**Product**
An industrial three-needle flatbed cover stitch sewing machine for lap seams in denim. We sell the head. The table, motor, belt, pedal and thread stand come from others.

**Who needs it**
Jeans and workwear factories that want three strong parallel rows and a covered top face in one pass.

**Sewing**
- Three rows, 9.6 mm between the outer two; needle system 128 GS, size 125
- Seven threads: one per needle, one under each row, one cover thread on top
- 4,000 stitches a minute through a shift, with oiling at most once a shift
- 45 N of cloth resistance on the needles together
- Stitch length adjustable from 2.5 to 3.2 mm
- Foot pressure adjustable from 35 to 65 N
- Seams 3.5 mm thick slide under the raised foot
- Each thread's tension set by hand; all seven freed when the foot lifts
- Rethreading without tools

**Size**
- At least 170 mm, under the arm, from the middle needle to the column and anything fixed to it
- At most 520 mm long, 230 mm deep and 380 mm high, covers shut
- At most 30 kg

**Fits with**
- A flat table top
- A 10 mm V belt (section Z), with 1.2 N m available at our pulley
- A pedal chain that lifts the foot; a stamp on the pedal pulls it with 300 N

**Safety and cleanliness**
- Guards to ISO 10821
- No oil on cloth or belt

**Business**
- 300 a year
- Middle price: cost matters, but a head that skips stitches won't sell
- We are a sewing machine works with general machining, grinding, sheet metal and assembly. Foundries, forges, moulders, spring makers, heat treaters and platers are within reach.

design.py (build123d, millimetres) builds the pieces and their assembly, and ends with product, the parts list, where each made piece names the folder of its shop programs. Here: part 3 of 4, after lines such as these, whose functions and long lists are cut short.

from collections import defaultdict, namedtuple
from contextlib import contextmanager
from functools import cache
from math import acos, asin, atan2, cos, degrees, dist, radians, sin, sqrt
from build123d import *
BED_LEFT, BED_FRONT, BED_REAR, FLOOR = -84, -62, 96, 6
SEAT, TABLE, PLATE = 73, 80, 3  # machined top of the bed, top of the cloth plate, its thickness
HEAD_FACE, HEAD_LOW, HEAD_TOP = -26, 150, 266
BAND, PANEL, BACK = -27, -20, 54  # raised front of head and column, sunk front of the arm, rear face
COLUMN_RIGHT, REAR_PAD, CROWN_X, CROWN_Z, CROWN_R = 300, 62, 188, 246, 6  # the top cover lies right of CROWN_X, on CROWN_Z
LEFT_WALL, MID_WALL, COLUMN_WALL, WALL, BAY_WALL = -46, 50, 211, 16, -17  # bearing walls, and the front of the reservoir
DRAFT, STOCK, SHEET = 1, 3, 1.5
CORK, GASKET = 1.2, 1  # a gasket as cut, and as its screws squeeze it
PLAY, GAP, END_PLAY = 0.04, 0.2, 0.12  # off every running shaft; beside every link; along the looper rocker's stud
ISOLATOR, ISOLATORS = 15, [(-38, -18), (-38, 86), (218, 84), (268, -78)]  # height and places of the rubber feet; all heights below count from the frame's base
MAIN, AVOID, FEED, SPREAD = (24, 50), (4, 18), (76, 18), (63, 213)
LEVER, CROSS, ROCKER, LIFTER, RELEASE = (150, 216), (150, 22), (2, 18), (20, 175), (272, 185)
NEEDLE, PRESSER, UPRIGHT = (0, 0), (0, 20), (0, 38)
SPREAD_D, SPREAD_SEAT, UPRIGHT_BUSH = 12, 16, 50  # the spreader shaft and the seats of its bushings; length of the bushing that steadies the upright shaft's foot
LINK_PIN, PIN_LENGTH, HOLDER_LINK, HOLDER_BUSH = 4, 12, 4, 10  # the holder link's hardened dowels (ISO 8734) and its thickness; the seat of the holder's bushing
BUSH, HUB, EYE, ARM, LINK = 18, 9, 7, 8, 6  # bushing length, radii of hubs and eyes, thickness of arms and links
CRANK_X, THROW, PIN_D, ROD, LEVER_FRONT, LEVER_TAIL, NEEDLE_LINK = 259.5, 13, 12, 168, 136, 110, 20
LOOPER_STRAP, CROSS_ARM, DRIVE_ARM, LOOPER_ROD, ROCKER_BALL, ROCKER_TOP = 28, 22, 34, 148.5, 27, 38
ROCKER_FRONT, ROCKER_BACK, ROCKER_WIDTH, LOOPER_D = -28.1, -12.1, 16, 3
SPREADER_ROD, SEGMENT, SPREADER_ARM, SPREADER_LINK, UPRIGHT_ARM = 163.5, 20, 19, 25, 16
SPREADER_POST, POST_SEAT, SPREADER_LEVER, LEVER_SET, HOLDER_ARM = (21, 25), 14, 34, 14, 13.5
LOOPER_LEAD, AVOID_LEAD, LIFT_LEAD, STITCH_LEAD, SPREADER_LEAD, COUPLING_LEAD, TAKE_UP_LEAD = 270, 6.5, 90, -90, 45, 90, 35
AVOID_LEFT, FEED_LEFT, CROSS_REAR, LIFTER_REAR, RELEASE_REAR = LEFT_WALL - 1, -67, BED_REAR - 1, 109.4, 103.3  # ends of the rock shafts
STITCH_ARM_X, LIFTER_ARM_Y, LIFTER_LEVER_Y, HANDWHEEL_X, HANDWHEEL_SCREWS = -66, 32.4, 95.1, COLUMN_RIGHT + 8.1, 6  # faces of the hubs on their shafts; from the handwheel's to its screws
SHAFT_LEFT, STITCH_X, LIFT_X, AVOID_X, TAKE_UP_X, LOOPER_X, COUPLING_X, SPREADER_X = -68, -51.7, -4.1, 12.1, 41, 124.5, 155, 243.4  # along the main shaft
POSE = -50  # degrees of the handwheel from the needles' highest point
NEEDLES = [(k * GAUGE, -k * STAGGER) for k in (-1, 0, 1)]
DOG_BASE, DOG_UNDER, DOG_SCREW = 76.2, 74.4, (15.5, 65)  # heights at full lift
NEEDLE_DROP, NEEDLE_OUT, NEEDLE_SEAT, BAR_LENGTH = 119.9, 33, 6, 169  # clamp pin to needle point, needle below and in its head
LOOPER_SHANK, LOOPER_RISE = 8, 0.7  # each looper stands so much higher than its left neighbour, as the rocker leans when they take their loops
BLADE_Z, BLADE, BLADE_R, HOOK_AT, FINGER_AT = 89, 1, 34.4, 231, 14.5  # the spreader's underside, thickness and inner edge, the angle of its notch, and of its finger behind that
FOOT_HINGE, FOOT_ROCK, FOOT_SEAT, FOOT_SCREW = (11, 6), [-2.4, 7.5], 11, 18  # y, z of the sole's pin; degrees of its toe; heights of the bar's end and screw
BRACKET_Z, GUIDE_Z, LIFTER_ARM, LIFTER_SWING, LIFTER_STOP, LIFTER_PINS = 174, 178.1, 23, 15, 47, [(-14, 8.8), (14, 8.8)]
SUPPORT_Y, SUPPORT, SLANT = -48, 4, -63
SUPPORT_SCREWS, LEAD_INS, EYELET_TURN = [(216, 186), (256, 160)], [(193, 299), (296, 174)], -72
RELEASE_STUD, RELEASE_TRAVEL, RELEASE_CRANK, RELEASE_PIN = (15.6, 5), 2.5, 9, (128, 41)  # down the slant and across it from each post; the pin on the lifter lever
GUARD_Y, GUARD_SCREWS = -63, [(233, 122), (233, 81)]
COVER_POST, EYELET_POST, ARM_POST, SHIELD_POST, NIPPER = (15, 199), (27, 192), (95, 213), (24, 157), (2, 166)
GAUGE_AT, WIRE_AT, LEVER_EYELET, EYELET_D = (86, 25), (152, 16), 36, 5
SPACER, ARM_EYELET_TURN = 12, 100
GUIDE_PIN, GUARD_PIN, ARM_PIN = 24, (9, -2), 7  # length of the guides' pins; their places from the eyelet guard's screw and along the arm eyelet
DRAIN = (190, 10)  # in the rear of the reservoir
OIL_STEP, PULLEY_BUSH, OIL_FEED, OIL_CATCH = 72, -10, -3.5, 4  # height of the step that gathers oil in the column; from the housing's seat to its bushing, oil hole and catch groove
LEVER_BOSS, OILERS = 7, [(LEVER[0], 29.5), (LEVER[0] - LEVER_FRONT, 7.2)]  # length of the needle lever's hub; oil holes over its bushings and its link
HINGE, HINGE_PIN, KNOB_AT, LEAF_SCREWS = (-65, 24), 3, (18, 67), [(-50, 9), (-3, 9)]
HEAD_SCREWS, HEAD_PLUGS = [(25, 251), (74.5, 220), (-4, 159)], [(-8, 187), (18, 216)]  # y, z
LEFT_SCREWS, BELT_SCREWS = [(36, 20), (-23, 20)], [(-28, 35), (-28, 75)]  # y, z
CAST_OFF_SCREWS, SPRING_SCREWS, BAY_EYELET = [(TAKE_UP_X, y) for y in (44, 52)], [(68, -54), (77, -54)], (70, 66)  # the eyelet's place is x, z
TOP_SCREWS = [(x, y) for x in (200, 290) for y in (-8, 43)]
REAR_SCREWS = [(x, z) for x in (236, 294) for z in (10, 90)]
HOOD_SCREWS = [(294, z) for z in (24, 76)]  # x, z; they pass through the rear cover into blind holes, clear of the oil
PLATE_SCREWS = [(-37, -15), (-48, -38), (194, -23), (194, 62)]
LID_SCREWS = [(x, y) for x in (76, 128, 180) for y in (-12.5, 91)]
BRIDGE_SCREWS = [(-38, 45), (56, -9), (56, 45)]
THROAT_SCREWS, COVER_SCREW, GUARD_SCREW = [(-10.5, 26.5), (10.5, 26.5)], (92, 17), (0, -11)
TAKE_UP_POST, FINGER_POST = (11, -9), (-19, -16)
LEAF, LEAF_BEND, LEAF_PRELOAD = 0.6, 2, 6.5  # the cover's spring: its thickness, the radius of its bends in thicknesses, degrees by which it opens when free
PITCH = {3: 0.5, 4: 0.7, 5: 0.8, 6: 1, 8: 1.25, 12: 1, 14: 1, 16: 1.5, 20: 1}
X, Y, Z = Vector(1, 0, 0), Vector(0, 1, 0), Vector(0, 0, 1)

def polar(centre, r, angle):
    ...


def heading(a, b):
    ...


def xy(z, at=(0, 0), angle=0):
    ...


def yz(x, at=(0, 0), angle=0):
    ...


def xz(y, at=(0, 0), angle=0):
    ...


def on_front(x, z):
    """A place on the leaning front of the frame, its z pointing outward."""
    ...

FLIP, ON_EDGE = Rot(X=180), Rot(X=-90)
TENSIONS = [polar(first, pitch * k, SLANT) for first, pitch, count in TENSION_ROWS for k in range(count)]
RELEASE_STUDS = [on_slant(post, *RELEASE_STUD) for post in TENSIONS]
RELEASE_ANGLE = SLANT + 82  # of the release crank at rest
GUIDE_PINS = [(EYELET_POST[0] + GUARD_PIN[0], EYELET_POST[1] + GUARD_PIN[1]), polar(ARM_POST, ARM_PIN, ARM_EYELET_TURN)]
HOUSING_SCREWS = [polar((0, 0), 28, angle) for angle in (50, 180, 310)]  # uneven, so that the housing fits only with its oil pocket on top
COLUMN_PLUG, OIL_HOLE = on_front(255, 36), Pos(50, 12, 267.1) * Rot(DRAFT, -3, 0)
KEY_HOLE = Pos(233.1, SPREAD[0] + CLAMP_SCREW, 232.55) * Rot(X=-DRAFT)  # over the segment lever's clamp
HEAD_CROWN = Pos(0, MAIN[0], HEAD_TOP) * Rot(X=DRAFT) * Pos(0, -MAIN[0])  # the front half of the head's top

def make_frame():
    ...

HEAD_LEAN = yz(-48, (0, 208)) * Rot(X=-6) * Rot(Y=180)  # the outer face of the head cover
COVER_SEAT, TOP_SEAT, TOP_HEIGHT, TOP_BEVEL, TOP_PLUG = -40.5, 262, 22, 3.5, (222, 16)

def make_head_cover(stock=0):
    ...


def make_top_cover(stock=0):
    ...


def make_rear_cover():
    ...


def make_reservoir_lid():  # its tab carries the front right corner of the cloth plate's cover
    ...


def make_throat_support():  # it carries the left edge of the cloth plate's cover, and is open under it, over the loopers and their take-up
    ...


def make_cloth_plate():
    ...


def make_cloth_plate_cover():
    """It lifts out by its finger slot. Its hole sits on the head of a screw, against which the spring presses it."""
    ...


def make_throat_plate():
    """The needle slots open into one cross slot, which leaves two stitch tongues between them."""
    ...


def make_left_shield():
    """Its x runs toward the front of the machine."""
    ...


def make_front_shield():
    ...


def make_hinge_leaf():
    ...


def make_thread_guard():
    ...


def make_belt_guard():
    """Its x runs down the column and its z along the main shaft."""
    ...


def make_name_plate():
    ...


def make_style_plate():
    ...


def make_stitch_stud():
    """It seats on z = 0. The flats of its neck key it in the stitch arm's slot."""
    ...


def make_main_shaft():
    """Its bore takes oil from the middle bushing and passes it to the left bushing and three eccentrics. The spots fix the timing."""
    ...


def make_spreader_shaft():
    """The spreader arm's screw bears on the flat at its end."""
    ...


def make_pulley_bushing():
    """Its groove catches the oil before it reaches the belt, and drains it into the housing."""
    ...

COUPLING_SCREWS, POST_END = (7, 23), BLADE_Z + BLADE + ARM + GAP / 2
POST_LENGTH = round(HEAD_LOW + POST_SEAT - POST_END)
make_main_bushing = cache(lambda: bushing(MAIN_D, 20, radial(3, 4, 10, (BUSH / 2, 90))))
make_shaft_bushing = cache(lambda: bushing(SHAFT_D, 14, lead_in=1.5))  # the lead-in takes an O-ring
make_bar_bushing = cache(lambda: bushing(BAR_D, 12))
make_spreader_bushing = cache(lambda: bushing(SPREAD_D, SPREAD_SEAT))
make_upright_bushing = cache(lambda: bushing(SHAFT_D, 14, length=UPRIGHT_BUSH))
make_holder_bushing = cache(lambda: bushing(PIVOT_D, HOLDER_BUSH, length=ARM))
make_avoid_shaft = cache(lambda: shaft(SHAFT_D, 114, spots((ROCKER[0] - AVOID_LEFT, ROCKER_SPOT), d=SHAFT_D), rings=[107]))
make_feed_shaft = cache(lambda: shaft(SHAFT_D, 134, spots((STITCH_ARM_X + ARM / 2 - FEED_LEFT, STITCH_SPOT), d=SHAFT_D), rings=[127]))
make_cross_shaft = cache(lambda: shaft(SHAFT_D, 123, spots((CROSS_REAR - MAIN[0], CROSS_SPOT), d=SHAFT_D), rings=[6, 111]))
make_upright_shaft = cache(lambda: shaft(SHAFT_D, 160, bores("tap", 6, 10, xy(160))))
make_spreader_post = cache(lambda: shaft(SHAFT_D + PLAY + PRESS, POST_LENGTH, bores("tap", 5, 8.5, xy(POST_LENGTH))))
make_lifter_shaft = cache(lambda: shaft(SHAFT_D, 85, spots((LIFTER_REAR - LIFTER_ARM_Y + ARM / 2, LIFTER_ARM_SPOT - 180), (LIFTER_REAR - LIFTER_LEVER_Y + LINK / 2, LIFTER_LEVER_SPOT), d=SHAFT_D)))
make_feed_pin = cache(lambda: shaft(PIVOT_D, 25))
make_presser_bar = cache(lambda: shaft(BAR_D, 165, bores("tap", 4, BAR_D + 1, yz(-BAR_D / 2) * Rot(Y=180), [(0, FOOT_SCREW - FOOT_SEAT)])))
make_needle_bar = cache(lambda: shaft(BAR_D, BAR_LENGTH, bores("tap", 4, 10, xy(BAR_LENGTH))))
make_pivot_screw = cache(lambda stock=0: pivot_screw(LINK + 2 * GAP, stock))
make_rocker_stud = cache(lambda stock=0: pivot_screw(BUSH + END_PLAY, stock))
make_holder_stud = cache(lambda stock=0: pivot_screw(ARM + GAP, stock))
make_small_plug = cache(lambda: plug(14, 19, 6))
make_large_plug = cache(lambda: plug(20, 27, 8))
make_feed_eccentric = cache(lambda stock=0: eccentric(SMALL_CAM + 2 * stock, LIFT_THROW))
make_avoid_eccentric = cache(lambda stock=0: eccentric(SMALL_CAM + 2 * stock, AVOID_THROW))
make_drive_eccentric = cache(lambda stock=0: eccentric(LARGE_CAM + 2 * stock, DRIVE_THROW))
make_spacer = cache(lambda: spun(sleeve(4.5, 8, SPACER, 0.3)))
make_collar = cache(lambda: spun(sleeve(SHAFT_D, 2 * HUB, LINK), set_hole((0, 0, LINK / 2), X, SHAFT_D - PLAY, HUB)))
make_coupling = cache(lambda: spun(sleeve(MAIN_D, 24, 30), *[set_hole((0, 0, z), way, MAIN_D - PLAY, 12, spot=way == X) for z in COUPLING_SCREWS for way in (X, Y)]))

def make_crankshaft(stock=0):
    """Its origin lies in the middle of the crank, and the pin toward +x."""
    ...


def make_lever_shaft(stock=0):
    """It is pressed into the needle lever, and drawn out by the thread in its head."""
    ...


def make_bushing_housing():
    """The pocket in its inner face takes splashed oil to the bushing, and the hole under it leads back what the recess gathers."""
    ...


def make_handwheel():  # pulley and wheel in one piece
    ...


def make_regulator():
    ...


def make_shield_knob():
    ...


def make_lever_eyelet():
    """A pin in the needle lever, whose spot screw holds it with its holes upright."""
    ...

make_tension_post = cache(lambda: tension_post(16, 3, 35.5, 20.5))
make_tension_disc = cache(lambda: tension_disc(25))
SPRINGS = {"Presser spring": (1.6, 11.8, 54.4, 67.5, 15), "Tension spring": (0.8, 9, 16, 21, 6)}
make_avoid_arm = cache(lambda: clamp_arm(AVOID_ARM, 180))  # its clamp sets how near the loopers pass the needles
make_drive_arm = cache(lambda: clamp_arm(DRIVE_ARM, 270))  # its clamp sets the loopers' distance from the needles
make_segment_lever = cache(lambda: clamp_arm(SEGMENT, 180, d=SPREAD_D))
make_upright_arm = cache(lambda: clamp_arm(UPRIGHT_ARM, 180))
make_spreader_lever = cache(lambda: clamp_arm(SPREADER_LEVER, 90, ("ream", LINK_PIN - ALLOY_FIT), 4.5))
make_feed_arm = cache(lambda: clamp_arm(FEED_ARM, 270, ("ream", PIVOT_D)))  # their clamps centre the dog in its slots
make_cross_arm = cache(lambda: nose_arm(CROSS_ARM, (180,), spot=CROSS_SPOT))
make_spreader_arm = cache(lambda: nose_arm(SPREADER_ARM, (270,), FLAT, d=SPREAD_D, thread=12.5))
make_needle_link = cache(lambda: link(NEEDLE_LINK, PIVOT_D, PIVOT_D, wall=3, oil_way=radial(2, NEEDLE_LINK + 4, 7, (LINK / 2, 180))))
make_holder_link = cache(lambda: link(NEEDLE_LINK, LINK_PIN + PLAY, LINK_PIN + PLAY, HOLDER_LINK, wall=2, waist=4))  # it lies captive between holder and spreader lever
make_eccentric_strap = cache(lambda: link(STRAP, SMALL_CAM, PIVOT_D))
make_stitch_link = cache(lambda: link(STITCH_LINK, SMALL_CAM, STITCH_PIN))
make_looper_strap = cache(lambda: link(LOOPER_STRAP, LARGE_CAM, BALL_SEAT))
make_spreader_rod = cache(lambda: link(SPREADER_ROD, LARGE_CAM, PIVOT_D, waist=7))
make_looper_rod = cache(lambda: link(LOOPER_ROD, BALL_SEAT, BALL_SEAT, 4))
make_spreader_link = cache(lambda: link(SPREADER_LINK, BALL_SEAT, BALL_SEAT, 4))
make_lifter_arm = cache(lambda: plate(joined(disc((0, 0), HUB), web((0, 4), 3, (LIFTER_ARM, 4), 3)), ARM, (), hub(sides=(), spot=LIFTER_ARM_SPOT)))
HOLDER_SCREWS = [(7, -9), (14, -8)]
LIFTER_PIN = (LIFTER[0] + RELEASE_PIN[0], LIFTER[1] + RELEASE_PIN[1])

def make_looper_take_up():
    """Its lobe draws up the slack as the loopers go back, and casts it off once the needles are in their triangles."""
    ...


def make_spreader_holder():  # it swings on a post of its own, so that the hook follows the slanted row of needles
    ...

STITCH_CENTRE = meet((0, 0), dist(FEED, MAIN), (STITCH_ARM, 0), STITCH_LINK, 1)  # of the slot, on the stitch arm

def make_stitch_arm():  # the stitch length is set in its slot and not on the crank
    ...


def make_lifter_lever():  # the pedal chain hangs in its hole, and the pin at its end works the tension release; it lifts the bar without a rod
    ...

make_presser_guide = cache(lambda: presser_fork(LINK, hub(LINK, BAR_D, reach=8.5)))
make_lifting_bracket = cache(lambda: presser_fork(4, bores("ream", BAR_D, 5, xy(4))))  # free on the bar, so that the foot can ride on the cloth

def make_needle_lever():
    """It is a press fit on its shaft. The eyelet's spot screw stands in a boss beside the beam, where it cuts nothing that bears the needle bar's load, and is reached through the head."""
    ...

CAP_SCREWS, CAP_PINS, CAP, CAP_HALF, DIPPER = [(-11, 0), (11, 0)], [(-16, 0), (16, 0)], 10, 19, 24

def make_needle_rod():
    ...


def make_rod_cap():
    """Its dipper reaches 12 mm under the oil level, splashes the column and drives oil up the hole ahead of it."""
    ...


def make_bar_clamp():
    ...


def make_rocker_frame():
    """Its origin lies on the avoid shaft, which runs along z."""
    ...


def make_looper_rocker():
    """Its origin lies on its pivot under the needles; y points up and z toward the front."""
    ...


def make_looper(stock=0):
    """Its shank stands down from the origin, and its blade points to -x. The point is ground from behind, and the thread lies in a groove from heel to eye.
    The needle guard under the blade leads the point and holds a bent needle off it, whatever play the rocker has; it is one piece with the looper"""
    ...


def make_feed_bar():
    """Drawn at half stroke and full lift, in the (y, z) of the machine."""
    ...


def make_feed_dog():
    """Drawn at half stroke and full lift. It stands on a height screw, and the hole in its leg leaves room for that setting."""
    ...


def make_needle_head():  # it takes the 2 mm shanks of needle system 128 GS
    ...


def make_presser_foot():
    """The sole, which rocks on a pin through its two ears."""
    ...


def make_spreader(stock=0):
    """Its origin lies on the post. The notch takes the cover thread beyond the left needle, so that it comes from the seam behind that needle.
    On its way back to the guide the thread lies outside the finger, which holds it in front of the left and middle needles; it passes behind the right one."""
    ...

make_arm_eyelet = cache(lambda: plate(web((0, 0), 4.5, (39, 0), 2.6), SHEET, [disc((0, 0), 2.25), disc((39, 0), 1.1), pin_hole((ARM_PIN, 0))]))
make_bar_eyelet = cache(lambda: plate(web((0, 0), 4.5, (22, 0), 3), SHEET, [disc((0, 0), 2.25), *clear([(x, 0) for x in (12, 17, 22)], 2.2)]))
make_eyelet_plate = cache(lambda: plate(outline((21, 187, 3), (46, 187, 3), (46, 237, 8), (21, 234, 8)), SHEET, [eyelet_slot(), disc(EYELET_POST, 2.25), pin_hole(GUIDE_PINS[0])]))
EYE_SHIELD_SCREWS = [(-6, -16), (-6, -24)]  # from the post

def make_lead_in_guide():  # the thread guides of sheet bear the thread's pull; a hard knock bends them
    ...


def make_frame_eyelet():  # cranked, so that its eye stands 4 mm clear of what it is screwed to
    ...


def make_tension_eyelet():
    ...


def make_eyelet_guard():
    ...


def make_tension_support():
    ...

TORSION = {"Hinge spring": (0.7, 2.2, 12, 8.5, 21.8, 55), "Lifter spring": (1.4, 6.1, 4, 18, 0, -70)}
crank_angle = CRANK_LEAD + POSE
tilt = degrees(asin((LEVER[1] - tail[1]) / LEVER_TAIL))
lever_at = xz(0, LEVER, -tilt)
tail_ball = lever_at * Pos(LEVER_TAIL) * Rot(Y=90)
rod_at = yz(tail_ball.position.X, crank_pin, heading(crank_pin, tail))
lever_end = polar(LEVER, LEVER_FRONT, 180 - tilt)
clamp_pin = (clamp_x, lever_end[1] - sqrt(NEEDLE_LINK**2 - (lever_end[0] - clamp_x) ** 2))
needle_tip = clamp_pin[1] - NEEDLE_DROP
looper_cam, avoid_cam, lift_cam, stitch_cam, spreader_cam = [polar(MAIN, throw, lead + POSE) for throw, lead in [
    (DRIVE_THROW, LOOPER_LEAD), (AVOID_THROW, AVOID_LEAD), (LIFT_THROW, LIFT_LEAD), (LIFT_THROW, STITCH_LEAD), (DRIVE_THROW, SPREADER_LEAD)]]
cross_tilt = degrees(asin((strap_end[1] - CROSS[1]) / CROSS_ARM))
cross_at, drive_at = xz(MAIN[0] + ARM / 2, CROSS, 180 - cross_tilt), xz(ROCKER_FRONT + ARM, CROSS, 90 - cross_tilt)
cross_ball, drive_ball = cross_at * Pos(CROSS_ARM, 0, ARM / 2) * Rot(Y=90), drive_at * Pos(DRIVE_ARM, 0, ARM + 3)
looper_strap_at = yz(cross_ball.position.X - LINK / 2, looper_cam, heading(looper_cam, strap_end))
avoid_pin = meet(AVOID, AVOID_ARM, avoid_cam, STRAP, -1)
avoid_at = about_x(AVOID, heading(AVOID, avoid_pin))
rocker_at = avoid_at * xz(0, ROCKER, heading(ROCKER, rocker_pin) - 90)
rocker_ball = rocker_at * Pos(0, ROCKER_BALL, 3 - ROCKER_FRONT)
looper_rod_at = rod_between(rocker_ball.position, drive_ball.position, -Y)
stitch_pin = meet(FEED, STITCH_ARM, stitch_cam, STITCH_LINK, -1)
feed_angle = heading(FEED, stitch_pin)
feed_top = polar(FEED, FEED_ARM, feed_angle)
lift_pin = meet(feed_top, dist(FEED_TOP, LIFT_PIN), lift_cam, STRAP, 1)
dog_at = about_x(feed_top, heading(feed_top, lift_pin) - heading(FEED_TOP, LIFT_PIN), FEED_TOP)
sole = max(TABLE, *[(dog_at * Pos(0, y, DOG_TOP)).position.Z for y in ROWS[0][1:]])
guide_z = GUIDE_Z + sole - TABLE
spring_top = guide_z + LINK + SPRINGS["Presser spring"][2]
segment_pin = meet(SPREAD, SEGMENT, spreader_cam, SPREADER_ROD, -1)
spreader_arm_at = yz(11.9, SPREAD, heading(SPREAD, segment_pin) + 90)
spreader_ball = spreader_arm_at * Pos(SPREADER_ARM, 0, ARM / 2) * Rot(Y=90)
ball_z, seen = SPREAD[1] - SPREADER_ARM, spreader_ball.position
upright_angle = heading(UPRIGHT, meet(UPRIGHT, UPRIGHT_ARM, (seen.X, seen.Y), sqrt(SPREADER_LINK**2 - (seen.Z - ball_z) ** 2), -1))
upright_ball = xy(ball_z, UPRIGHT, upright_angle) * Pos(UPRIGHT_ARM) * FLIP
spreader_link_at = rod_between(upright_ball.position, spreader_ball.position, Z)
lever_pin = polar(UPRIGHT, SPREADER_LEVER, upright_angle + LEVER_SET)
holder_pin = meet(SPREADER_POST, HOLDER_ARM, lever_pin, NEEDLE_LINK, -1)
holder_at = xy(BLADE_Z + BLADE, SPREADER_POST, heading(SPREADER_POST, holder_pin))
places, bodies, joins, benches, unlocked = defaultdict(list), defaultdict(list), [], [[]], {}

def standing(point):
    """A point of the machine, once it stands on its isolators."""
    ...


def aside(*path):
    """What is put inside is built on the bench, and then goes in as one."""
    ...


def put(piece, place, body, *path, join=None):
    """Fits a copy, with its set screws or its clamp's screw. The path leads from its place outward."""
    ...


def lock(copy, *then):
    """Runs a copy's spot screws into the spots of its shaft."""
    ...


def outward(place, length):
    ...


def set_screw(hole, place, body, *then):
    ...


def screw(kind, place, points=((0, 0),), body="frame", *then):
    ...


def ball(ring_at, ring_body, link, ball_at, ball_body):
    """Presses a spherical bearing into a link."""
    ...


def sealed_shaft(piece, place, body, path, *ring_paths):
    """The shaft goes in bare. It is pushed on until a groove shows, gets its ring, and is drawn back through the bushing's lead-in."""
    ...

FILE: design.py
def gasket(piece, place, *path):
    put(piece, place * Pos(Z=(GASKET - CORK) / 2), "frame", *path)


def strap(piece, eccentric, x, way, centre, lead, pin, body, *path):
    """A link and its eccentric, whose face lies at x and whose hub points along way."""
    put(piece, yz(x + 0.1 if way > 0 else x - 0.1 - LINK, centre, heading(centre, pin)), body, *path)
    return put(eccentric, yz(x, centre, lead + POSE) * (Rot() if way > 0 else FLIP), "shaft", X * 40 * way)


def tension(base, disc_piece, flange, spring, knob, name, stud=None):
    """Discs, spring and knob on a post whose flange ends at a height above the base. The separator's stud lifts the front disc."""
    out, z, front = outward(base, 60), flange + 4, name + " disc" if stud else "frame"
    put(disc_piece, base * Pos(Z=flange + 2) * FLIP, "frame", out)
    disc_copy = put(disc_piece, base * Pos(Z=flange + 2), front, out)
    if stud:
        put("Spring shield", base * Pos(Z=z), front, out)
        joint(front, "slide", "frame", (base * Pos(Z=z)).position, outward(base, 1), range=[0, 1])
        followers.append({"joint": front, "between": [disc_copy, stud], "toward": -1})
        z += 1.5
    top = z + SPRINGS[spring][2]
    coil_copy = put(spring, base * Pos(Z=z), "frame", out)
    knob_copy = put(knob, base * Pos(Z=top - 9 * bool(stud)), name, out)
    joint(name, "screw", "frame", base.position, outward(base, -1), pitch=PITCH[6], range=[-1620, 2160] if stud else [-900, 1080], holds_by=[coil_copy, knob_copy])
    springs.append({"copy": coil_copy, "from": [front, standing((base * Pos(Z=z)).position)], "to": [name, standing((base * Pos(Z=top)).position)]})


def joint(name, kind, on, at, axis, **more):
    joints.append({"name": name, "type": kind, "on": on, "moves": name, "at": standing(at), "axis": list(axis), **more})


def leg_tip(piece, place, side):
    wire, r, turns, leg, lean, _ = TORSION[piece]
    return standing((place * Rot(Z=-side * lean) * Pos(side * leg, r, wire * (0.5 + turns * (side > 0)))).position)


if __name__ == "__main__":
    joints, springs, followers = [], [], []
    # The screws of all linkages, and the pins in the frame, go in with thread lock; plugs, gauge, housing and screws that reach into oil with sealant
    # The rod's dipper and the looper strap splash the oil, and the hollow main shaft takes it to the open bays; the head is oiled by hand, without pumps or lip seals
    FRONT, BAY, PRESSED = -Y * 180, (Z * 70, -Y * 180), ("Frame-1", "press")
    put("Frame", Pos(), "frame")
    isolators = [put("Isolator", xy(0, at), "frame", -Z * 30) for at in ISOLATORS]  # screwed to the table from below

    # Bushings
    for x, path in [(LEFT_WALL, (X * 22, *BAY)), (MID_WALL, (-X * 22, *BAY))]:
        for piece, at in [("Main bushing", MAIN), ("Shaft bushing", AVOID), ("Shaft bushing", FEED)]:
            put(piece, yz(x - 1, at), "frame", *path, join=PRESSED)
    put("Main bushing", yz(COLUMN_WALL - 1, MAIN), "frame", X * 120, join=PRESSED)
    for piece, y, at in [("Main bushing", ARM / 2 + 0.1 + BUSH, LEVER), ("Main bushing", BACK, LEVER), ("Shaft bushing", 50.5, LIFTER), ("Shaft bushing", 89, LIFTER)]:
        put(piece, xz(y, at), "frame", Y * 100, join=PRESSED)
    put("Shaft bushing", xz(BED_REAR + 1 - BUSH, CROSS) * FLIP, "frame", Y * 100, join=PRESSED)
    put("Shaft bushing", xz(-2, CROSS), "frame", -Y * 20, *BAY, join=PRESSED)
    for x, path in [(20, (X * 22, Y * 60)), (211, (-X * 22, Y * 60)), (246, (X * 70,))]:
        put("Spreader bushing", yz(x, SPREAD), "frame", *path, join=PRESSED)
    for piece, at, length in [("Bar bushing", NEEDLE, BUSH), ("Bar bushing", PRESSER, BUSH), ("Upright bushing", UPRIGHT, UPRIGHT_BUSH)]:
        put(piece, xy(HEAD_LOW - 3 + BUSH - length, at), "frame", -Z * 22, FRONT, join=PRESSED)
    put("Bar bushing", xy(248, NEEDLE), "frame", Z * 40, join=PRESSED)
    put("Shaft bushing", xy(244, UPRIGHT), "frame", Z * 40, join=PRESSED)

    # Loopers
    with aside(*BAY):
        rod = put("Looper strap", looper_strap_at, "looper strap")
        ball(looper_strap_at * Pos(LOOPER_STRAP, 0, LINK / 2), "looper strap", rod, cross_ball, "cross")
        looper_eccentric = put("Drive eccentric", yz(LOOPER_X, looper_cam, LOOPER_LEAD + POSE), "shaft", X * 40)
        cross_arm = put("Cross arm", cross_at, "cross", X * 40)
        screw("Ball screw", cross_ball * Pos(Z=3), body="cross")
    put("Collar", xz(LINK - 1.9, CROSS, 90), "cross", *BAY)
    cross_shaft = sealed_shaft("Cross shaft", xz(CROSS_REAR, CROSS, 180 - cross_tilt), "cross", Y * 140, [Y * 40], [-Y * 16, *BAY])
    lock(cross_arm, Z * 50, FRONT)
    with aside(-Y * 9, Z * 72, FRONT):
        rocker = put("Looper rocker", rocker_at, "rocker")
        put("Bar bushing", rocker_at * Pos(Z=END_PLAY / 2 - ROCKER_BACK - 0.1), "rocker", outward(rocker_at, 40), join=(rocker, "press"))
        for k, at in enumerate(NEEDLES):
            put("Looper", rocker_at * Pos(Y=ROCKER_TOP) * ON_EDGE * xy(k * LOOPER_RISE, at), "rocker", outward(rocker_at * ON_EDGE, 40))
        rocker_frame = put("Rocker frame", avoid_at * yz(ROCKER[0], AVOID), "avoid", -Z * 40)
        put("Rocker stud", avoid_at * xz(ROCKER_BACK + 0.1, ROCKER), "avoid", outward(rocker_at, 40))
        rod = put("Looper rod", looper_rod_at * Pos(Z=-2), "looper rod", -Y * 40)
        ball(looper_rod_at, "looper rod", rod, rocker_ball, "rocker")
        ball(looper_rod_at * Pos(LOOPER_ROD), "looper rod", rod, drive_ball, "cross")
        put("Drive arm", drive_at, "cross", Y * 40, join=(cross_shaft, "clamp"))
        screw("Ball screw", rocker_ball * Pos(Z=3), body="rocker")
        screw("Ball screw", drive_ball * Pos(Z=3), body="cross")
    avoid_x = AVOID_X + 0.1 + LINK + GAP
    with aside(X * 14, *BAY):
        avoid_arm = put("Avoid arm", avoid_at * yz(avoid_x + ARM, AVOID) * FLIP, "avoid")
        avoid_eccentric = strap("Eccentric strap", "Avoid eccentric", AVOID_X, 1, avoid_cam, AVOID_LEAD, avoid_pin, "avoid strap", -X * 40)
        put("Pivot screw", yz(avoid_x, avoid_pin) * FLIP, "avoid", -X * 40)
    for x in (LEFT_WALL + WALL + 1.1, MID_WALL - 1.1 - LINK):
        put("Collar", yz(x, AVOID, 90), "avoid", *BAY)
    joins.append([avoid_arm, sealed_shaft("Avoid shaft", avoid_at * yz(AVOID_LEFT, AVOID), "avoid", -X * 170, [X * 16, *BAY]), "clamp"])
    lock(rocker_frame, *BAY)
    put("Looper take-up", yz(TAKE_UP_X - LINK / 2, MAIN, TAKE_UP_LEAD + POSE), "shaft", *BAY)
    coupling = put("Coupling", yz(COUPLING_X, MAIN, COUPLING_LEAD + POSE), "shaft", *BAY)

    # Feed
    with aside(-X * 3, Z * 32, Y * 150):
        put("Feed bar", dog_at * yz(-ARM / 2), "feed bar")
        lift_eccentric = strap("Eccentric strap", "Feed eccentric", LIFT_X, -1, lift_cam, LIFT_LEAD, lift_pin, "lift link", -X * 40)
        put("Pivot screw", yz(-ARM / 2, lift_pin) * FLIP, "feed bar", -X * 40)
        put("Feed pin", yz(-12.5, feed_top), "feed bar", X * 40)
        feed_arms = [put("Feed arm", yz(ARM / 2 + side * (ARM + 0.1), FEED, feed_angle) * FLIP, "feed", X * 40 * side) for side in (-1, 1)]
        put("Small set screw", dog_at * xy(DOG_UNDER, (0, DOG_SCREW[0] - 1.5)), "feed bar", outward(dog_at, 30))
        put("Feed dog", dog_at, "feed bar", Z * 40)
        screw("Screw", dog_at * yz(ARM / 2 + 4), [DOG_SCREW], "feed bar")
    stitch_x = STITCH_ARM_X + ARM
    stitch_centre = polar(FEED, dist(FEED, MAIN), feed_angle + heading((0, 0), STITCH_CENTRE))
    with aside(*BAY):
        stitch_arm = put("Stitch arm", yz(STITCH_ARM_X, FEED, feed_angle), "feed")
        stitch_eccentric = strap("Stitch link", "Feed eccentric", STITCH_X, -1, stitch_cam, STITCH_LEAD, stitch_pin, "stitch link", X * 40)
        put("Stitch stud", yz(stitch_x, stitch_pin, heading(stitch_centre, stitch_pin)), "feed", X * 40)
        put("Washer", yz(STITCH_ARM_X, stitch_pin) * FLIP, "feed", -X * 40)
        put("Nut", yz(STITCH_ARM_X - 1, stitch_pin) * FLIP, "feed", -X * 40)
    for x in (LEFT_WALL + WALL + 1.1, MID_WALL - 1.1 - LINK):
        put("Collar", yz(x, FEED, 90), "feed", Z * 30, Y * 60)
    feed_shaft = sealed_shaft("Feed shaft", yz(FEED_LEFT, FEED, feed_angle), "feed", -X * 170, [X * 16, *BAY])
    joins.extend([arm_copy, feed_shaft, "clamp"] for arm_copy in feed_arms)
    lock(stitch_arm, -Y * 10, *BAY)
    with aside(-X * 260):
        put("Main shaft", yz(SHAFT_LEFT, MAIN, POSE), "shaft")
        screw("Shield screw", yz(SHAFT_LEFT, MAIN) * FLIP, body="shaft")
    lock(stitch_eccentric, -Y * 4, *BAY)
    lock(lift_eccentric, Y * 4, *BAY)
    lock(avoid_eccentric, X * 9, Y * 20, *BAY)
    lock(looper_eccentric, -Y * 5, *BAY)

    # Crank, spreader drive and needle drive
    with aside(-Y * 6, Z * 240):
        spreader_eccentric = strap("Spreader rod", "Drive eccentric", SPREADER_X, -1, spreader_cam, SPREADER_LEAD, segment_pin, "spreader rod")
    segment_lever = put("Segment lever", yz(229.1, SPREAD, heading(SPREAD, segment_pin)), "spreader rocker", -Y * 36, Z * 60)
    put("Pivot screw", yz(229.1 + ARM, segment_pin), "spreader rocker", X * 14, -Y * 6, Z * 60)
    put("Crankshaft", yz(CRANK_X, MAIN, crank_angle), "shaft", X * 150)
    lock(spreader_eccentric, Z * 100, -Y * 40, Z * 150)
    lock(coupling, *BAY)
    with aside(X * 90):
        housing = put("Bushing housing", yz(COLUMN_RIGHT, MAIN), "frame")
        put("Pulley bushing", yz(COLUMN_RIGHT + PULLEY_BUSH, MAIN), "frame", X * 40, join=(housing, "press"))
    screw("Screw", yz(COLUMN_RIGHT + 4, MAIN), HOUSING_SCREWS)
    lock(put("Handwheel", yz(HANDWHEEL_X, MAIN, crank_angle), "shaft", X * 70))
    put("Rod cap", rod_at, "needle rod", Plane(rod_at).x_dir * -8, Y * 27, Z * 9, Y * 60)
    with aside(Plane(rod_at).x_dir * 7, Z * 220):
        rod = put("Needle rod", rod_at, "needle rod")
        ball(rod_at * Pos(ROD), "needle rod", rod, tail_ball, "lever")
        for at in CAP_PINS:
            put("Small dowel", rod_at * yz(CAP - 14, at), "needle rod", Plane(rod_at).x_dir * -30, join=(rod, "press"))
    screw("Cap screw", rod_at * yz(CAP), CAP_SCREWS, "needle rod", Plane(rod_at).x_dir * 23, X * 12, Z * 200)
    lifter_arm = put("Lifter arm", xz(LIFTER_ARM_Y, LIFTER, 180), "lifter", Z * 10, -X * 70)
    with aside(-Y * 27, -X * 70):
        rod = put("Spreader link", spreader_link_at * Pos(Z=-2), "spreader link")
        ball(spreader_link_at, "spreader link", rod, upright_ball, "upright")
        ball(spreader_link_at * Pos(SPREADER_LINK), "spreader link", rod, spreader_ball, "spreader rocker")
        upright_arm = put("Upright arm", xy(ball_z + 3, UPRIGHT, upright_angle), "upright", Z * 40)
        put("Spreader arm", spreader_arm_at, "spreader rocker", Z * 40)
        screw("Ball screw", upright_ball * Pos(Z=3), body="upright")
        screw("Ball screw", spreader_ball * Pos(Z=3), body="spreader rocker")
    with aside(-X * 300):
        lever = put("Needle lever", lever_at, "lever")
        put("Needle link", xz(ARM / 2 + GAP + LINK, lever_end, heading(lever_end, clamp_pin)), "link", Y * 40)
        put("Bar clamp", xy(clamp_pin[1]), "bar", -Y * 40)
        put("Pivot screw", xz(ARM / 2, lever_end) * FLIP, "lever", Y * 40)
        put("Pivot screw", xz(ARM / 2, clamp_pin) * FLIP, "bar", Y * 40)
    put("Lever shaft", xz(-ARM / 2 + 0.1, LEVER, -tilt) * FLIP, "lever", Y * 80, join=(lever, "press"))  # against a packing strip between the lever's boss and the front of the arm
    put("Socket screw", tail_ball * Pos(Z=3), "lever", outward(tail_ball, 17.2), Z * 60)
    put("Lever eyelet", lever_at * Pos(LEVER_EYELET - LEVER[0], 0, -ARM / 2), "lever", -Y * 60)
    lock(lever, Z * 4, -X * 250)

    # Spreader shaft and lifter
    joins.append([segment_lever, put("Spreader shaft", spreader_arm_at, "spreader rocker", X * 300), "clamp"])
    put("Lifter shaft", xz(LIFTER_REAR, LIFTER), "lifter", Y * 100)
    lock(lifter_arm, -X * 70)
    pins = [(LIFTER[0] + x, LIFTER[1] + z) for x, z in LIFTER_PINS]
    put("Long dowel", xz(106, pins[0]), "frame", Y * 40, join=PRESSED)
    stop_pin = put("Stop pin", xz(96, (LIFTER[0], LIFTER[1] + LIFTER_STOP)), "frame", Y * 40, join=PRESSED)
    lock(put("Lifter lever", xz(LIFTER_LEVER_Y, LIFTER), "lifter", Y * 40))
    put("Dowel", xz(109.1, pins[1]), "lifter", Y * 40, join=("Lifter lever-1", "press"))
    put("Dowel", xz(103, LIFTER_PIN), "lifter", Y * 40, join=("Lifter lever-1", "press"))
    at = Plane((LIFTER[0], 95.3, LIFTER[1]), x_dir=-X, z_dir=Y).location
    springs.append({"copy": put("Lifter spring", at, "frame", Y * 40), "from": ["frame", leg_tip("Lifter spring", at, 1)], "to": ["lifter", leg_tip("Lifter spring", at, -1)]})
    put("Collar", xz(LIFTER_REAR, LIFTER, 90), "lifter", Y * 40)  # keeps the spring on its shaft

    # Tension release
    release_pin = polar(RELEASE, RELEASE_CRANK, RELEASE_ANGLE)
    with aside(-Y * 170):
        crank = put("Release crank", xz(BAND - GAP, RELEASE, RELEASE_ANGLE), "release")
        put("Dowel", xz(BAND - 1, release_pin), "release", -Y * 40, join=(crank, "press"))
        release_shaft = put("Release shaft", xz(RELEASE_REAR, RELEASE, RELEASE_ANGLE), "release", Y * 40)
        lock(crank)
    put("Collar", xz(BACK + GAP + LINK, RELEASE, 0), "release", Y * 60)
    joins.append([put("Release arm", xz(RELEASE_REAR, RELEASE, heading(RELEASE, LIFTER_PIN)), "release", Y * 40), release_shaft, "clamp"])

    # Spreader. Its clamped lever sets the hook; at the needle points the cover thread then has 0.6 mm or more on either side
    link_z = BLADE_Z + BLADE + ARM
    with aside(-Z * (POST_SEAT + 0.3), X * 20, FRONT):
        holder = put("Spreader holder", holder_at, "holder")
        put("Holder bushing", holder_at, "holder", Z * 30, join=(holder, "press"))
        put("Link pin", xy(link_z + GAP + HOLDER_LINK - PIN_LENGTH, holder_pin), "holder", Z * 30, join=(holder, "press"))
        put("Spreader post", xy(POST_END + POST_LENGTH, SPREADER_POST) * FLIP, "frame", Z * 30, join=PRESSED)
        put("Holder stud", xy(POST_END, SPREADER_POST) * FLIP, "frame", -Z * 30)
    over_pin = (Z * (HOLDER_LINK + 2 * GAP), Y * 60)
    put("Holder link", xy(link_z + GAP, holder_pin, heading(holder_pin, lever_pin)), "holder link", *over_pin)
    with aside(*over_pin):
        spreader_lever = put("Spreader lever", xy(link_z + HOLDER_LINK + 2 * GAP, UPRIGHT, upright_angle + LEVER_SET), "upright")
        put("Link pin", xy(link_z + GAP, lever_pin), "upright", -Z * 30, join=(spreader_lever, "press"))
    put("Finger guard", xy(0, FINGER_POST), "frame", -Z * 10.5, FRONT)
    put("Spreader", holder_at * Pos(Z=-BLADE), "holder", -Z * 3, X * 60, FRONT)
    screw("Small screw", holder_at * Pos(Z=-BLADE) * FLIP, [(x, -y) for x, y in HOLDER_SCREWS], "holder", X * 60, FRONT)

    # Bed plates
    under_arm = (Z * 5, FRONT)

    gasket("Lid gasket", xy(SEAT), *under_arm)
    put("Reservoir lid", xy(SEAT + GASKET), "frame", *under_arm)
    with aside(Z * 8.5, FRONT):
        put("Throat support", xy(SEAT), "frame")
        put("Cast-off plate", xy(SEAT, (TAKE_UP_X, 0), 90), "frame", -Z * 30)
        screw("Throat screw", xy(TABLE - PLATE), CAST_OFF_SCREWS)
    screw("Plate screw", xy(TABLE - PLATE), LID_SCREWS + BRIDGE_SCREWS, "frame", FRONT)
    screw("Small screw", xy(TABLE - PLATE), [COVER_SCREW], "frame", FRONT)
    put("Frame eyelet", xz(BAY_WALL, BAY_EYELET, 90) * ON_EDGE, "frame", FRONT)
    screw("Short screw", xz(BAY_WALL - SHEET), [BAY_EYELET])
    put("Throat plate", xy(TABLE - PLATE), "frame", *under_arm)
    with aside(*under_arm):
        put("Cloth plate", xy(TABLE - PLATE), "frame")
        cover_spring = put("Cover spring", xy(TABLE - PLATE), "frame", -Z * 30)
        screw("Throat screw", xy(TABLE), SPRING_SCREWS)
        for at in SPRING_SCREWS:
            put("Small nut", xy(TABLE - PLATE - LEAF, at) * FLIP, "frame", -Z * 30)
    cover = put("Cloth plate cover", xy(TABLE - PLATE), "cover", *under_arm)
    screw("Throat screw", xy(TABLE), THROAT_SCREWS, "frame", -X * 60, FRONT)
    screw("Plate screw", xy(TABLE), PLATE_SCREWS, "frame", *under_arm)

    # Needles, foot and upright shaft
    with aside(Z * 6, Y * 3, -X * 120):
        put("Needle head", xy(needle_tip + NEEDLE_OUT), "bar")
        for at in NEEDLES:
            put("Needle", xy(needle_tip, at), "bar", -Z * 30)
    bar_top = needle_tip + NEEDLE_OUT + 12 + BAR_LENGTH
    put("Needle bar", xy(bar_top - BAR_LENGTH), "bar", Z * 200)
    put("Lifting bracket", xy(BRACKET_Z, PRESSER), "bracket", Z * 3, -X * 60)
    put("Presser guide", xy(guide_z, PRESSER), "presser", -X * 60)
    put("Presser spring", xy(guide_z + LINK, PRESSER), "frame", -X * 60)
    put("Presser bar", xy(sole + FOOT_SEAT, PRESSER), "presser", Z * 200)
    with aside(-X * 120):
        shank = put("Presser shank", xy(sole), "presser")
        put("Presser foot", xy(sole), "sole", -Z * 30)
        put("Foot pin", Pos(Z=sole) * yz(-7, FOOT_HINGE), "presser", X * 30, join=(shank, "press"))
    screw("Screw", yz(-7.5) * Rot(Y=180), [(-PRESSER[1], sole + FOOT_SCREW)], "presser")
    put("Regulator", xy(spring_top, PRESSER), "regulator", Z * 60)
    put("Collar", xy(243.9 - LINK, UPRIGHT, 180), "upright", -Z * 18, -X * 60)
    upright_shaft = put("Upright shaft", xy(102.1, UPRIGHT), "upright", Z * 200)
    joins.extend([arm_copy, upright_shaft, "clamp"] for arm_copy in (upright_arm, spreader_lever))
    screw("Shield screw", xy(262.1), [UPRIGHT], "upright")
    put("Bar eyelet", xy(bar_top, NEEDLE, -90), "bar", Z * 30)
    screw("Screw", xy(bar_top + SHEET), body="bar")

    # Covers and shields
    gasket("Head gasket", yz(HEAD_FACE - GASKET), -X * 80)
    put("Head cover", Pos(), "frame", -X * 80)
    screw("Long screw", yz(COVER_SEAT) * FLIP, [(y, -z) for y, z in HEAD_SCREWS])
    for y, z in HEAD_PLUGS:
        put("Small plug", HEAD_LEAN * xy(0, (-y, z - 208), 60), "frame", outward(HEAD_LEAN, 40))
    gasket("Top gasket", xy(CROWN_Z), Z * 60)
    put("Top cover", Pos(), "frame", Z * 60)
    screw("Long screw", xy(TOP_SEAT), TOP_SCREWS)
    put("Large plug", xy(CROWN_Z + GASKET + TOP_HEIGHT, TOP_PLUG), "frame", Z * 40)
    put("Large plug", COLUMN_PLUG * Rot(Z=5), "frame", outward(COLUMN_PLUG, 80))
    screw("Shield screw", OIL_HOLE)
    gasket("Rear gasket", xz(REAR_PAD + GASKET), Y * 60)
    put("Rear cover", xz(REAR_PAD + GASKET + PLATE), "frame", Y * 60)
    screw("Screw", xz(REAR_PAD + GASKET + PLATE) * FLIP, [(x, -z) for x, z in REAR_SCREWS])
    screw("Shield screw", xz(BED_REAR, DRAIN) * FLIP)
    screw("Plug screw", KEY_HOLE)
    put("Oil gauge", xz(BED_FRONT, GAUGE_AT, 30), "frame", -Y * 60)
    put("Belt guard", Pos(COLUMN_RIGHT) * Rot(Y=90), "frame", FRONT)
    screw("Screw", yz(COLUMN_RIGHT + SHEET), BELT_SCREWS, "frame", Y * 1, Z * 150)
    put("Belt hood", Pos(), "frame", Y * 150)
    for at in HOOD_SCREWS:
        put("Small socket screw", xz(REAR_PAD + GASKET + PLATE + SHEET, at) * FLIP, "frame", Y * 40)
    put("Left shield", Pos(BED_LEFT) * Rot(Z=-90), "frame", -X * 40)
    screw("Shield screw", yz(BED_LEFT - SHEET) * FLIP, [(y, -z) for y, z in LEFT_SCREWS])
    with aside(-Y * 60):
        leaf = put("Hinge leaf", Pos(0, *HINGE), "frame")
        put("Front shield", Pos(0, HINGE[0] - 0.1, HINGE[1]), "shield", Z * 30)
        for x in (-67.5, -5.1):
            at = Plane((x, *HINGE), x_dir=Z, z_dir=X).location
            springs.append({"copy": put("Hinge spring", at, "frame", -Y * 30), "from": ["frame", leg_tip("Hinge spring", at, -1)], "to": ["shield", leg_tip("Hinge spring", at, 1)]})
        put("Hinge pin", yz(BED_LEFT, HINGE), "frame", -X * 130, join=(leaf, "crimp"))
        put("Shield knob", xz(BED_FRONT - SHEET, KNOB_AT), "shield", -Y * 30)
        put("Nut", xz(BED_FRONT, KNOB_AT) * FLIP, "shield", Y * 30)
    screw("Shield screw", xz(BED_FRONT - SHEET), LEAF_SCREWS)
    put("Name plate", on_front(80, 252.5), "frame", FRONT, join=("Frame-1", "glue"))
    put("Style plate", on_front(281, 85), "frame", FRONT, join=("Frame-1", "glue"))

    # Thread guides and guards
    put("Looper thread wire", xz(BED_FRONT - 1, WIRE_AT, -9), "frame", -Y * 40)
    screw("Screw", xz(BED_FRONT - 2), [WIRE_AT])
    put("Take-up wire", xy(HEAD_TOP - 1, TAKE_UP_POST), "frame", Z * 60)
    for hole in make_frame().bores:
        if hole.tip:
            set_screw(hole, Pos(), "frame")
    for at in (xy(270, (LEVER[0], -(ARM + LEVER_BOSS) / 2)), xy(270, OILERS[0]), xy(HEAD_TOP - 1, OILERS[1])):
        put("Set screw", at, "frame", Z * 40)
    put("Needle bar guard", HEAD_CROWN, "frame", Z * 1, FRONT)
    screw("Screw", HEAD_CROWN * Pos(Z=PLATE), [GUARD_SCREW], "frame", -X * 60, Z * 60)
    for at, sheets in zip(GUIDE_PINS, (4, 1)):  # each ends flush with the guide that it holds
        put("Guide pin", xz(PANEL - SPACER - sheets * SHEET + GUIDE_PIN, at), "frame", FRONT, join=PRESSED)
    put("Eyelet plate", xz(PANEL), "frame", FRONT)
    put("Spreader guide", Pos(), "frame", FRONT)
    put("Frame eyelet", xz(PANEL, COVER_POST, 180) * ON_EDGE, "frame", FRONT)  # a plain eye, which leads the cover thread to the spreader's guide
    screw("Short screw", xz(PANEL - SHEET), [COVER_POST])
    for post, y, stack in [(EYELET_POST, PANEL - SHEET, [("Frame eyelet", 90, SHEET), ("Spacer", 0, SPACER), ("Frame eyelet", 90, SHEET)]),
                           (ARM_POST, PANEL, [("Spacer", 0, SPACER), ("Arm eyelet", ARM_EYELET_TURN, SHEET), ("Frame eyelet", 80, SHEET)]),
                           (SHIELD_POST, PANEL - SHEET, [("Spacer", 0, SPACER), ("Shield bracket", 0, PLATE)]), (NIPPER, BAND, [("Frame eyelet", 200, SHEET), ("Thread nipper", -75, SHEET)])]:
        for piece, angle, thickness in stack:
            put(piece, xz(y, post, angle - 90) * ON_EDGE if piece == "Frame eyelet" else xz(y, post, angle), "frame", FRONT)
            y -= thickness
        if post == EYELET_POST:
            put("Eyelet guard", Pos(post[0], y, post[1]), "frame", FRONT)
            y -= SHEET
        screw("Screw" if post == NIPPER else "Long screw", xz(y), [post])
    put("Eye shield", xz(PANEL - SHEET - SPACER - PLATE, SHIELD_POST), "frame", FRONT)
    screw("Small screw", xz(PANEL - SHEET - SPACER - 2 - PLATE, SHIELD_POST), EYE_SHIELD_SCREWS)
    put("Thread guard", xz(GUARD_Y), "frame", -Y * 60)
    screw("Screw", xz(GUARD_Y - PLATE), GUARD_SCREWS)

    # Tensions
    face = SUPPORT_Y - SUPPORT
    with aside(-Y * 80):
        put("Tension support", xz(SUPPORT_Y), "frame")
        separator = put("Disc separator", xz(SUPPORT_Y + GAP / 2 + PLATE), "separator", Y * 40)
        studs = [put("Release stud", xz(SUPPORT_Y + GAP / 2, at), "separator", -Y * 40, join=(separator, "press")) for at in RELEASE_STUDS]
        for at in LEAD_INS:
            put("Lead-in guide", xz(face, at, -20) * ON_EDGE, "frame", -Y * 40)
        screw("Short screw", xz(face - SHEET), LEAD_INS)
        for at in TENSIONS:
            put("Tension eyelet", xz(face, at, EYELET_TURN) * ON_EDGE, "frame", -Y * 40)
            put("Tension post", xz(face - SHEET, at), "frame", -Y * 40)
            put("Nut", xz(SUPPORT_Y, at) * FLIP, "frame", Y * 30)
    screw("Screw", xz(face), SUPPORT_SCREWS)
    for k, at in enumerate(TENSIONS):
        tension(xz(face - SHEET, at), "Tension disc", 3, "Tension spring", "Tension knob", f"tension {k + 1}", studs[k])

    # Joints
    joint("shaft", "hinge", "frame", (CRANK_X, *MAIN), X)  # up to 4,500 rpm; motor, belt and pedal belong to the table
    joint("needle rod", "turn-slide", "shaft", rod_at.position, X)
    joint("lever", "hinge", "frame", lever_at.position, Y)
    joint("link", "hinge", "lever", xz(7, lever_end).position, Y)
    joint("bar", "slide", "frame", (*NEEDLE, clamp_pin[1]), Z)
    joint("looper strap", "turn-slide", "shaft", (cross_ball.position.X, *looper_cam), X)
    joint("cross", "hinge", "frame", cross_at.position, Y)

    joint("avoid", "hinge", "frame", (0, *AVOID), X)
    joint("avoid strap", "hinge", "shaft", (AVOID_X + 3.1, *avoid_cam), X)

    joint("rocker", "hinge", "avoid", (rocker_at * Pos(Z=20)).position, outward(rocker_at, -1))
    joint("looper rod", "ball", "cross", drive_ball.position, Plane(looper_rod_at).x_dir)
    joint("stitch link", "hinge", "shaft", (-54.8, *stitch_cam), X)
    joint("feed", "hinge", "frame", (0, *FEED), X)
    joint("feed bar", "hinge", "feed", (0, *feed_top), X)
    joint("lift link", "hinge", "shaft", (-7.2, *lift_cam), X)
    joint("spreader rod", "hinge", "shaft", (240.3, *spreader_cam), X)
    joint("spreader rocker", "hinge", "frame", (220, *SPREAD), X)
    joint("spreader link", "ball", "spreader rocker", spreader_ball.position, Plane(spreader_link_at).x_dir)
    joint("upright", "hinge", "frame", (*UPRIGHT, ball_z), Z)
    joint("holder link", "hinge", "upright", (*lever_pin, link_z + GAP + HOLDER_LINK / 2), Z)
    joint("holder", "hinge", "frame", (*SPREADER_POST, link_z - 4), Z)
    joint("bracket", "slide", "frame", (*PRESSER, BRACKET_Z), Z, range=[0, 6.2])
    joint("presser", "slide", "bracket", (*PRESSER, BRACKET_Z), Z, range=[TABLE - sole, 5.2])  # the bar slides in the frame, and the bracket lifts it by its guide
    joint("lifter", "hinge", "frame", xz(60, LIFTER).position, Y, range=[0, LIFTER_SWING])
    joint("sole", "hinge", "presser", (0, FOOT_HINGE[0], sole + FOOT_HINGE[1]), -X, range=FOOT_ROCK, after={"lifter": 6}, holds_by="load")
    joint("release", "hinge", "frame", xz(BACK, RELEASE).position, -Y)
    up_slant = -Plane(xz(0, angle=SLANT)).x_dir
    joint("separator", "slide", "frame", xz(SUPPORT_Y, release_pin).position, up_slant, range=[-GAP, RELEASE_TRAVEL + GAP])
    joint("cover", "slide", "frame", (*COVER_SCREW, TABLE), Z, range=[0, PLATE - 0.5], comes_out=True, holds_by=[cover_spring, cover])
    joint("regulator", "screw", "frame", (*PRESSER, spring_top), -Z, pitch=PITCH[12], range=[-2160, 2160], holds_by=["Presser spring-1", "Regulator-1"])
    joint("shield", "hinge", "frame", (0, *HINGE), X, range=[0, 95])  # its springs shut it, and nothing holds it open
    springs.append({"copy": "Presser spring-1", "from": ["presser", standing((*PRESSER, guide_z + LINK))], "to": ["regulator", standing((*PRESSER, spring_top))]})
    pin_loop = lambda a, b, at, axis: {"between": [a, b], "at": standing(at), "axis": list(axis)}
    ball_loop = lambda a, b, place: {**pin_loop(a, b, place.position, outward(place, 1)), "type": "ball"}
    slot_loop = lambda a, b, place: {**pin_loop(a, b, place.position, Y), "type": "slot", "along": list(Plane(place).x_dir)}

    assembly = Compound(children=[
        *[place * make_frame() for place in places["Frame"]],  # Frame
        *[place * make_handwheel() for place in places["Handwheel"]],  # Handwheel
        *[place * make_bushing_housing() for place in places["Bushing housing"]],  # Bushing housing
        *[place * make_head_cover() for place in places["Head cover"]],  # Head cover
        *[place * make_top_cover() for place in places["Top cover"]],  # Top cover
        *[place * make_thread_guard() for place in places["Thread guard"]],  # Thread guard
        *[place * make_needle_lever() for place in places["Needle lever"]],  # Needle lever
        *[place * make_needle_rod() for place in places["Needle rod"]],  # Needle rod
        *[place * make_rod_cap() for place in places["Rod cap"]],  # Rod cap
        *[place * make_feed_bar() for place in places["Feed bar"]],  # Feed bar
        *[place * make_name_plate() for place in places["Name plate"]],  # Name plate
        *[place * make_style_plate() for place in places["Style plate"]],  # Style plate
        *[place * make_main_bushing() for place in places["Main bushing"]],  # Main bushing
        *[place * make_shaft_bushing() for place in places["Shaft bushing"]],  # Shaft bushing
        *[place * make_bar_bushing() for place in places["Bar bushing"]],  # Bar bushing
        *[place * make_pulley_bushing() for place in places["Pulley bushing"]],  # Pulley bushing
        *[place * make_spreader_bushing() for place in places["Spreader bushing"]],  # Spreader bushing
        *[place * make_upright_bushing() for place in places["Upright bushing"]],  # Upright bushing
        *[place * make_holder_bushing() for place in places["Holder bushing"]],  # Holder bushing
        *[place * make_holder_link() for place in places["Holder link"]],  # Holder link
        *[place * make_needle_link() for place in places["Needle link"]],  # Needle link
        *[place * make_eccentric_strap() for place in places["Eccentric strap"]],  # Eccentric strap
        *[place * make_stitch_link() for place in places["Stitch link"]],  # Stitch link
        *[place * make_looper_strap() for place in places["Looper strap"]],  # Looper strap
        *[place * make_spreader_rod() for place in places["Spreader rod"]],  # Spreader rod

        *[place * make_feed_arm() for place in places["Feed arm"]],  # Feed arm
        *[place * make_looper_rocker() for place in places["Looper rocker"]],  # Looper rocker

        *[place * make_main_shaft() for place in places["Main shaft"]],  # Main shaft
        *[place * make_avoid_shaft() for place in places["Avoid shaft"]],  # Avoid shaft
        *[place * make_feed_shaft() for place in places["Feed shaft"]],  # Feed shaft
        *[place * make_cross_shaft() for place in places["Cross shaft"]],  # Cross shaft
        *[place * make_spreader_shaft() for place in places["Spreader shaft"]],  # Spreader shaft
        *[place * make_upright_shaft() for place in places["Upright shaft"]],  # Upright shaft
        *[place * make_lifter_shaft() for place in places["Lifter shaft"]],  # Lifter shaft
        *[place * make_spreader_post() for place in places["Spreader post"]],  # Spreader post
        *[place * make_feed_pin() for place in places["Feed pin"]],  # Feed pin
        *[place * make_presser_bar() for place in places["Presser bar"]],  # Presser bar
        *[place * make_needle_bar() for place in places["Needle bar"]],  # Needle bar
        *[place * make_crankshaft() for place in places["Crankshaft"]],  # Crankshaft
        *[place * make_lever_shaft() for place in places["Lever shaft"]],  # Lever shaft
        *[place * make_pivot_screw() for place in places["Pivot screw"]],  # Pivot screw
        *[place * make_stitch_stud() for place in places["Stitch stud"]],  # Stitch stud
        *[place * make_rocker_stud() for place in places["Rocker stud"]],  # Rocker stud
        *[place * make_holder_stud() for place in places["Holder stud"]],  # Holder stud
        *[place * make_feed_eccentric() for place in places["Feed eccentric"]],  # Feed eccentric
        *[place * make_avoid_eccentric() for place in places["Avoid eccentric"]],  # Avoid eccentric
        *[place * make_drive_eccentric() for place in places["Drive eccentric"]],  # Drive eccentric
        *[place * make_needle_head() for place in places["Needle head"]],  # Needle head
        *[place * make_looper() for place in places["Looper"]],  # Looper
        *[place * make_spreader() for place in places["Spreader"]],  # Spreader
        *[place * make_feed_dog() for place in places["Feed dog"]],  # Feed dog
        *[place * make_throat_plate() for place in places["Throat plate"]],  # Throat plate
        *[place * make_presser_foot() for place in places["Presser foot"]],  # Presser foot
        *[place * make_avoid_arm() for place in places["Avoid arm"]],  # Avoid arm
        *[place * make_drive_arm() for place in places["Drive arm"]],  # Drive arm
        *[place * make_segment_lever() for place in places["Segment lever"]],  # Segment lever
        *[place * make_upright_arm() for place in places["Upright arm"]],  # Upright arm
        *[place * make_cross_arm() for place in places["Cross arm"]],  # Cross arm
        *[place * make_spreader_arm() for place in places["Spreader arm"]],  # Spreader arm
        *[place * make_stitch_arm() for place in places["Stitch arm"]],  # Stitch arm
        *[place * make_lifter_arm() for place in places["Lifter arm"]],  # Lifter arm
        *[place * make_lifter_lever() for place in places["Lifter lever"]],  # Lifter lever
        *[place * make_looper_rod() for place in places["Looper rod"]],  # Looper rod
        *[place * make_spreader_link() for place in places["Spreader link"]],  # Spreader link
        *[place * make_looper_take_up() for place in places["Looper take-up"]],  # Looper take-up
        *[place * make_spreader_holder() for place in places["Spreader holder"]],  # Spreader holder
        *[place * make_spreader_lever() for place in places["Spreader lever"]],  # Spreader lever
        *[place * make_presser_guide() for place in places["Presser guide"]],  # Presser guide
        *[place * make_lifting_bracket() for place in places["Lifting bracket"]],  # Lifting bracket
        *[place * make_bar_clamp() for place in places["Bar clamp"]],  # Bar clamp
        *[place * make_rocker_frame() for place in places["Rocker frame"]],  # Rocker frame
        *[place * make_throat_support() for place in places["Throat support"]],  # Throat support
        *[place * make_collar() for place in places["Collar"]],  # Collar
        *[place * make_coupling() for place in places["Coupling"]],  # Coupling
        *[place * make_small_plug() for place in places["Small plug"]],  # Small plug
        *[place * make_large_plug() for place in places["Large plug"]],  # Large plug
        *[place * make_spacer() for place in places["Spacer"]],  # Spacer
        *[place * make_regulator() for place in places["Regulator"]],  # Regulator
        *[place * make_shield_knob() for place in places["Shield knob"]],  # Shield knob
        *[place * make_lever_eyelet() for place in places["Lever eyelet"]],  # Lever eyelet
        *[place * make_tension_post() for place in places["Tension post"]],  # Tension post
        *[place * make_tension_disc() for place in places["Tension disc"]],  # Tension disc
        *[place * make_left_shield() for place in places["Left shield"]],  # Left shield
        *[place * make_front_shield() for place in places["Front shield"]],  # Front shield

        *[place * make_hinge_leaf() for place in places["Hinge leaf"]],  # Hinge leaf

        *[place * make_belt_guard() for place in places["Belt guard"]],  # Belt guard
        *[place * make_rear_cover() for place in places["Rear cover"]],  # Rear cover
        *[place * make_reservoir_lid() for place in places["Reservoir lid"]],  # Reservoir lid
        *[place * make_cloth_plate() for place in places["Cloth plate"]],  # Cloth plate
        *[place * make_cloth_plate_cover() for place in places["Cloth plate cover"]],  # Cloth plate cover
        *[place * make_tension_support() for place in places["Tension support"]],  # Tension support
        *[place * make_tension_eyelet() for place in places["Tension eyelet"]],  # Tension eyelet
        *[place * make_lead_in_guide() for place in places["Lead-in guide"]],  # Lead-in guide
        *[place * make_frame_eyelet() for place in places["Frame eyelet"]],  # Frame eyelet
        *[place * make_arm_eyelet() for place in places["Arm eyelet"]],  # Arm eyelet
        *[place * make_bar_eyelet() for place in places["Bar eyelet"]],  # Bar eyelet
        *[place * make_eyelet_plate() for place in places["Eyelet plate"]],  # Eyelet plate
        *[place * make_eyelet_guard() for place in places["Eyelet guard"]],  # Eyelet guard
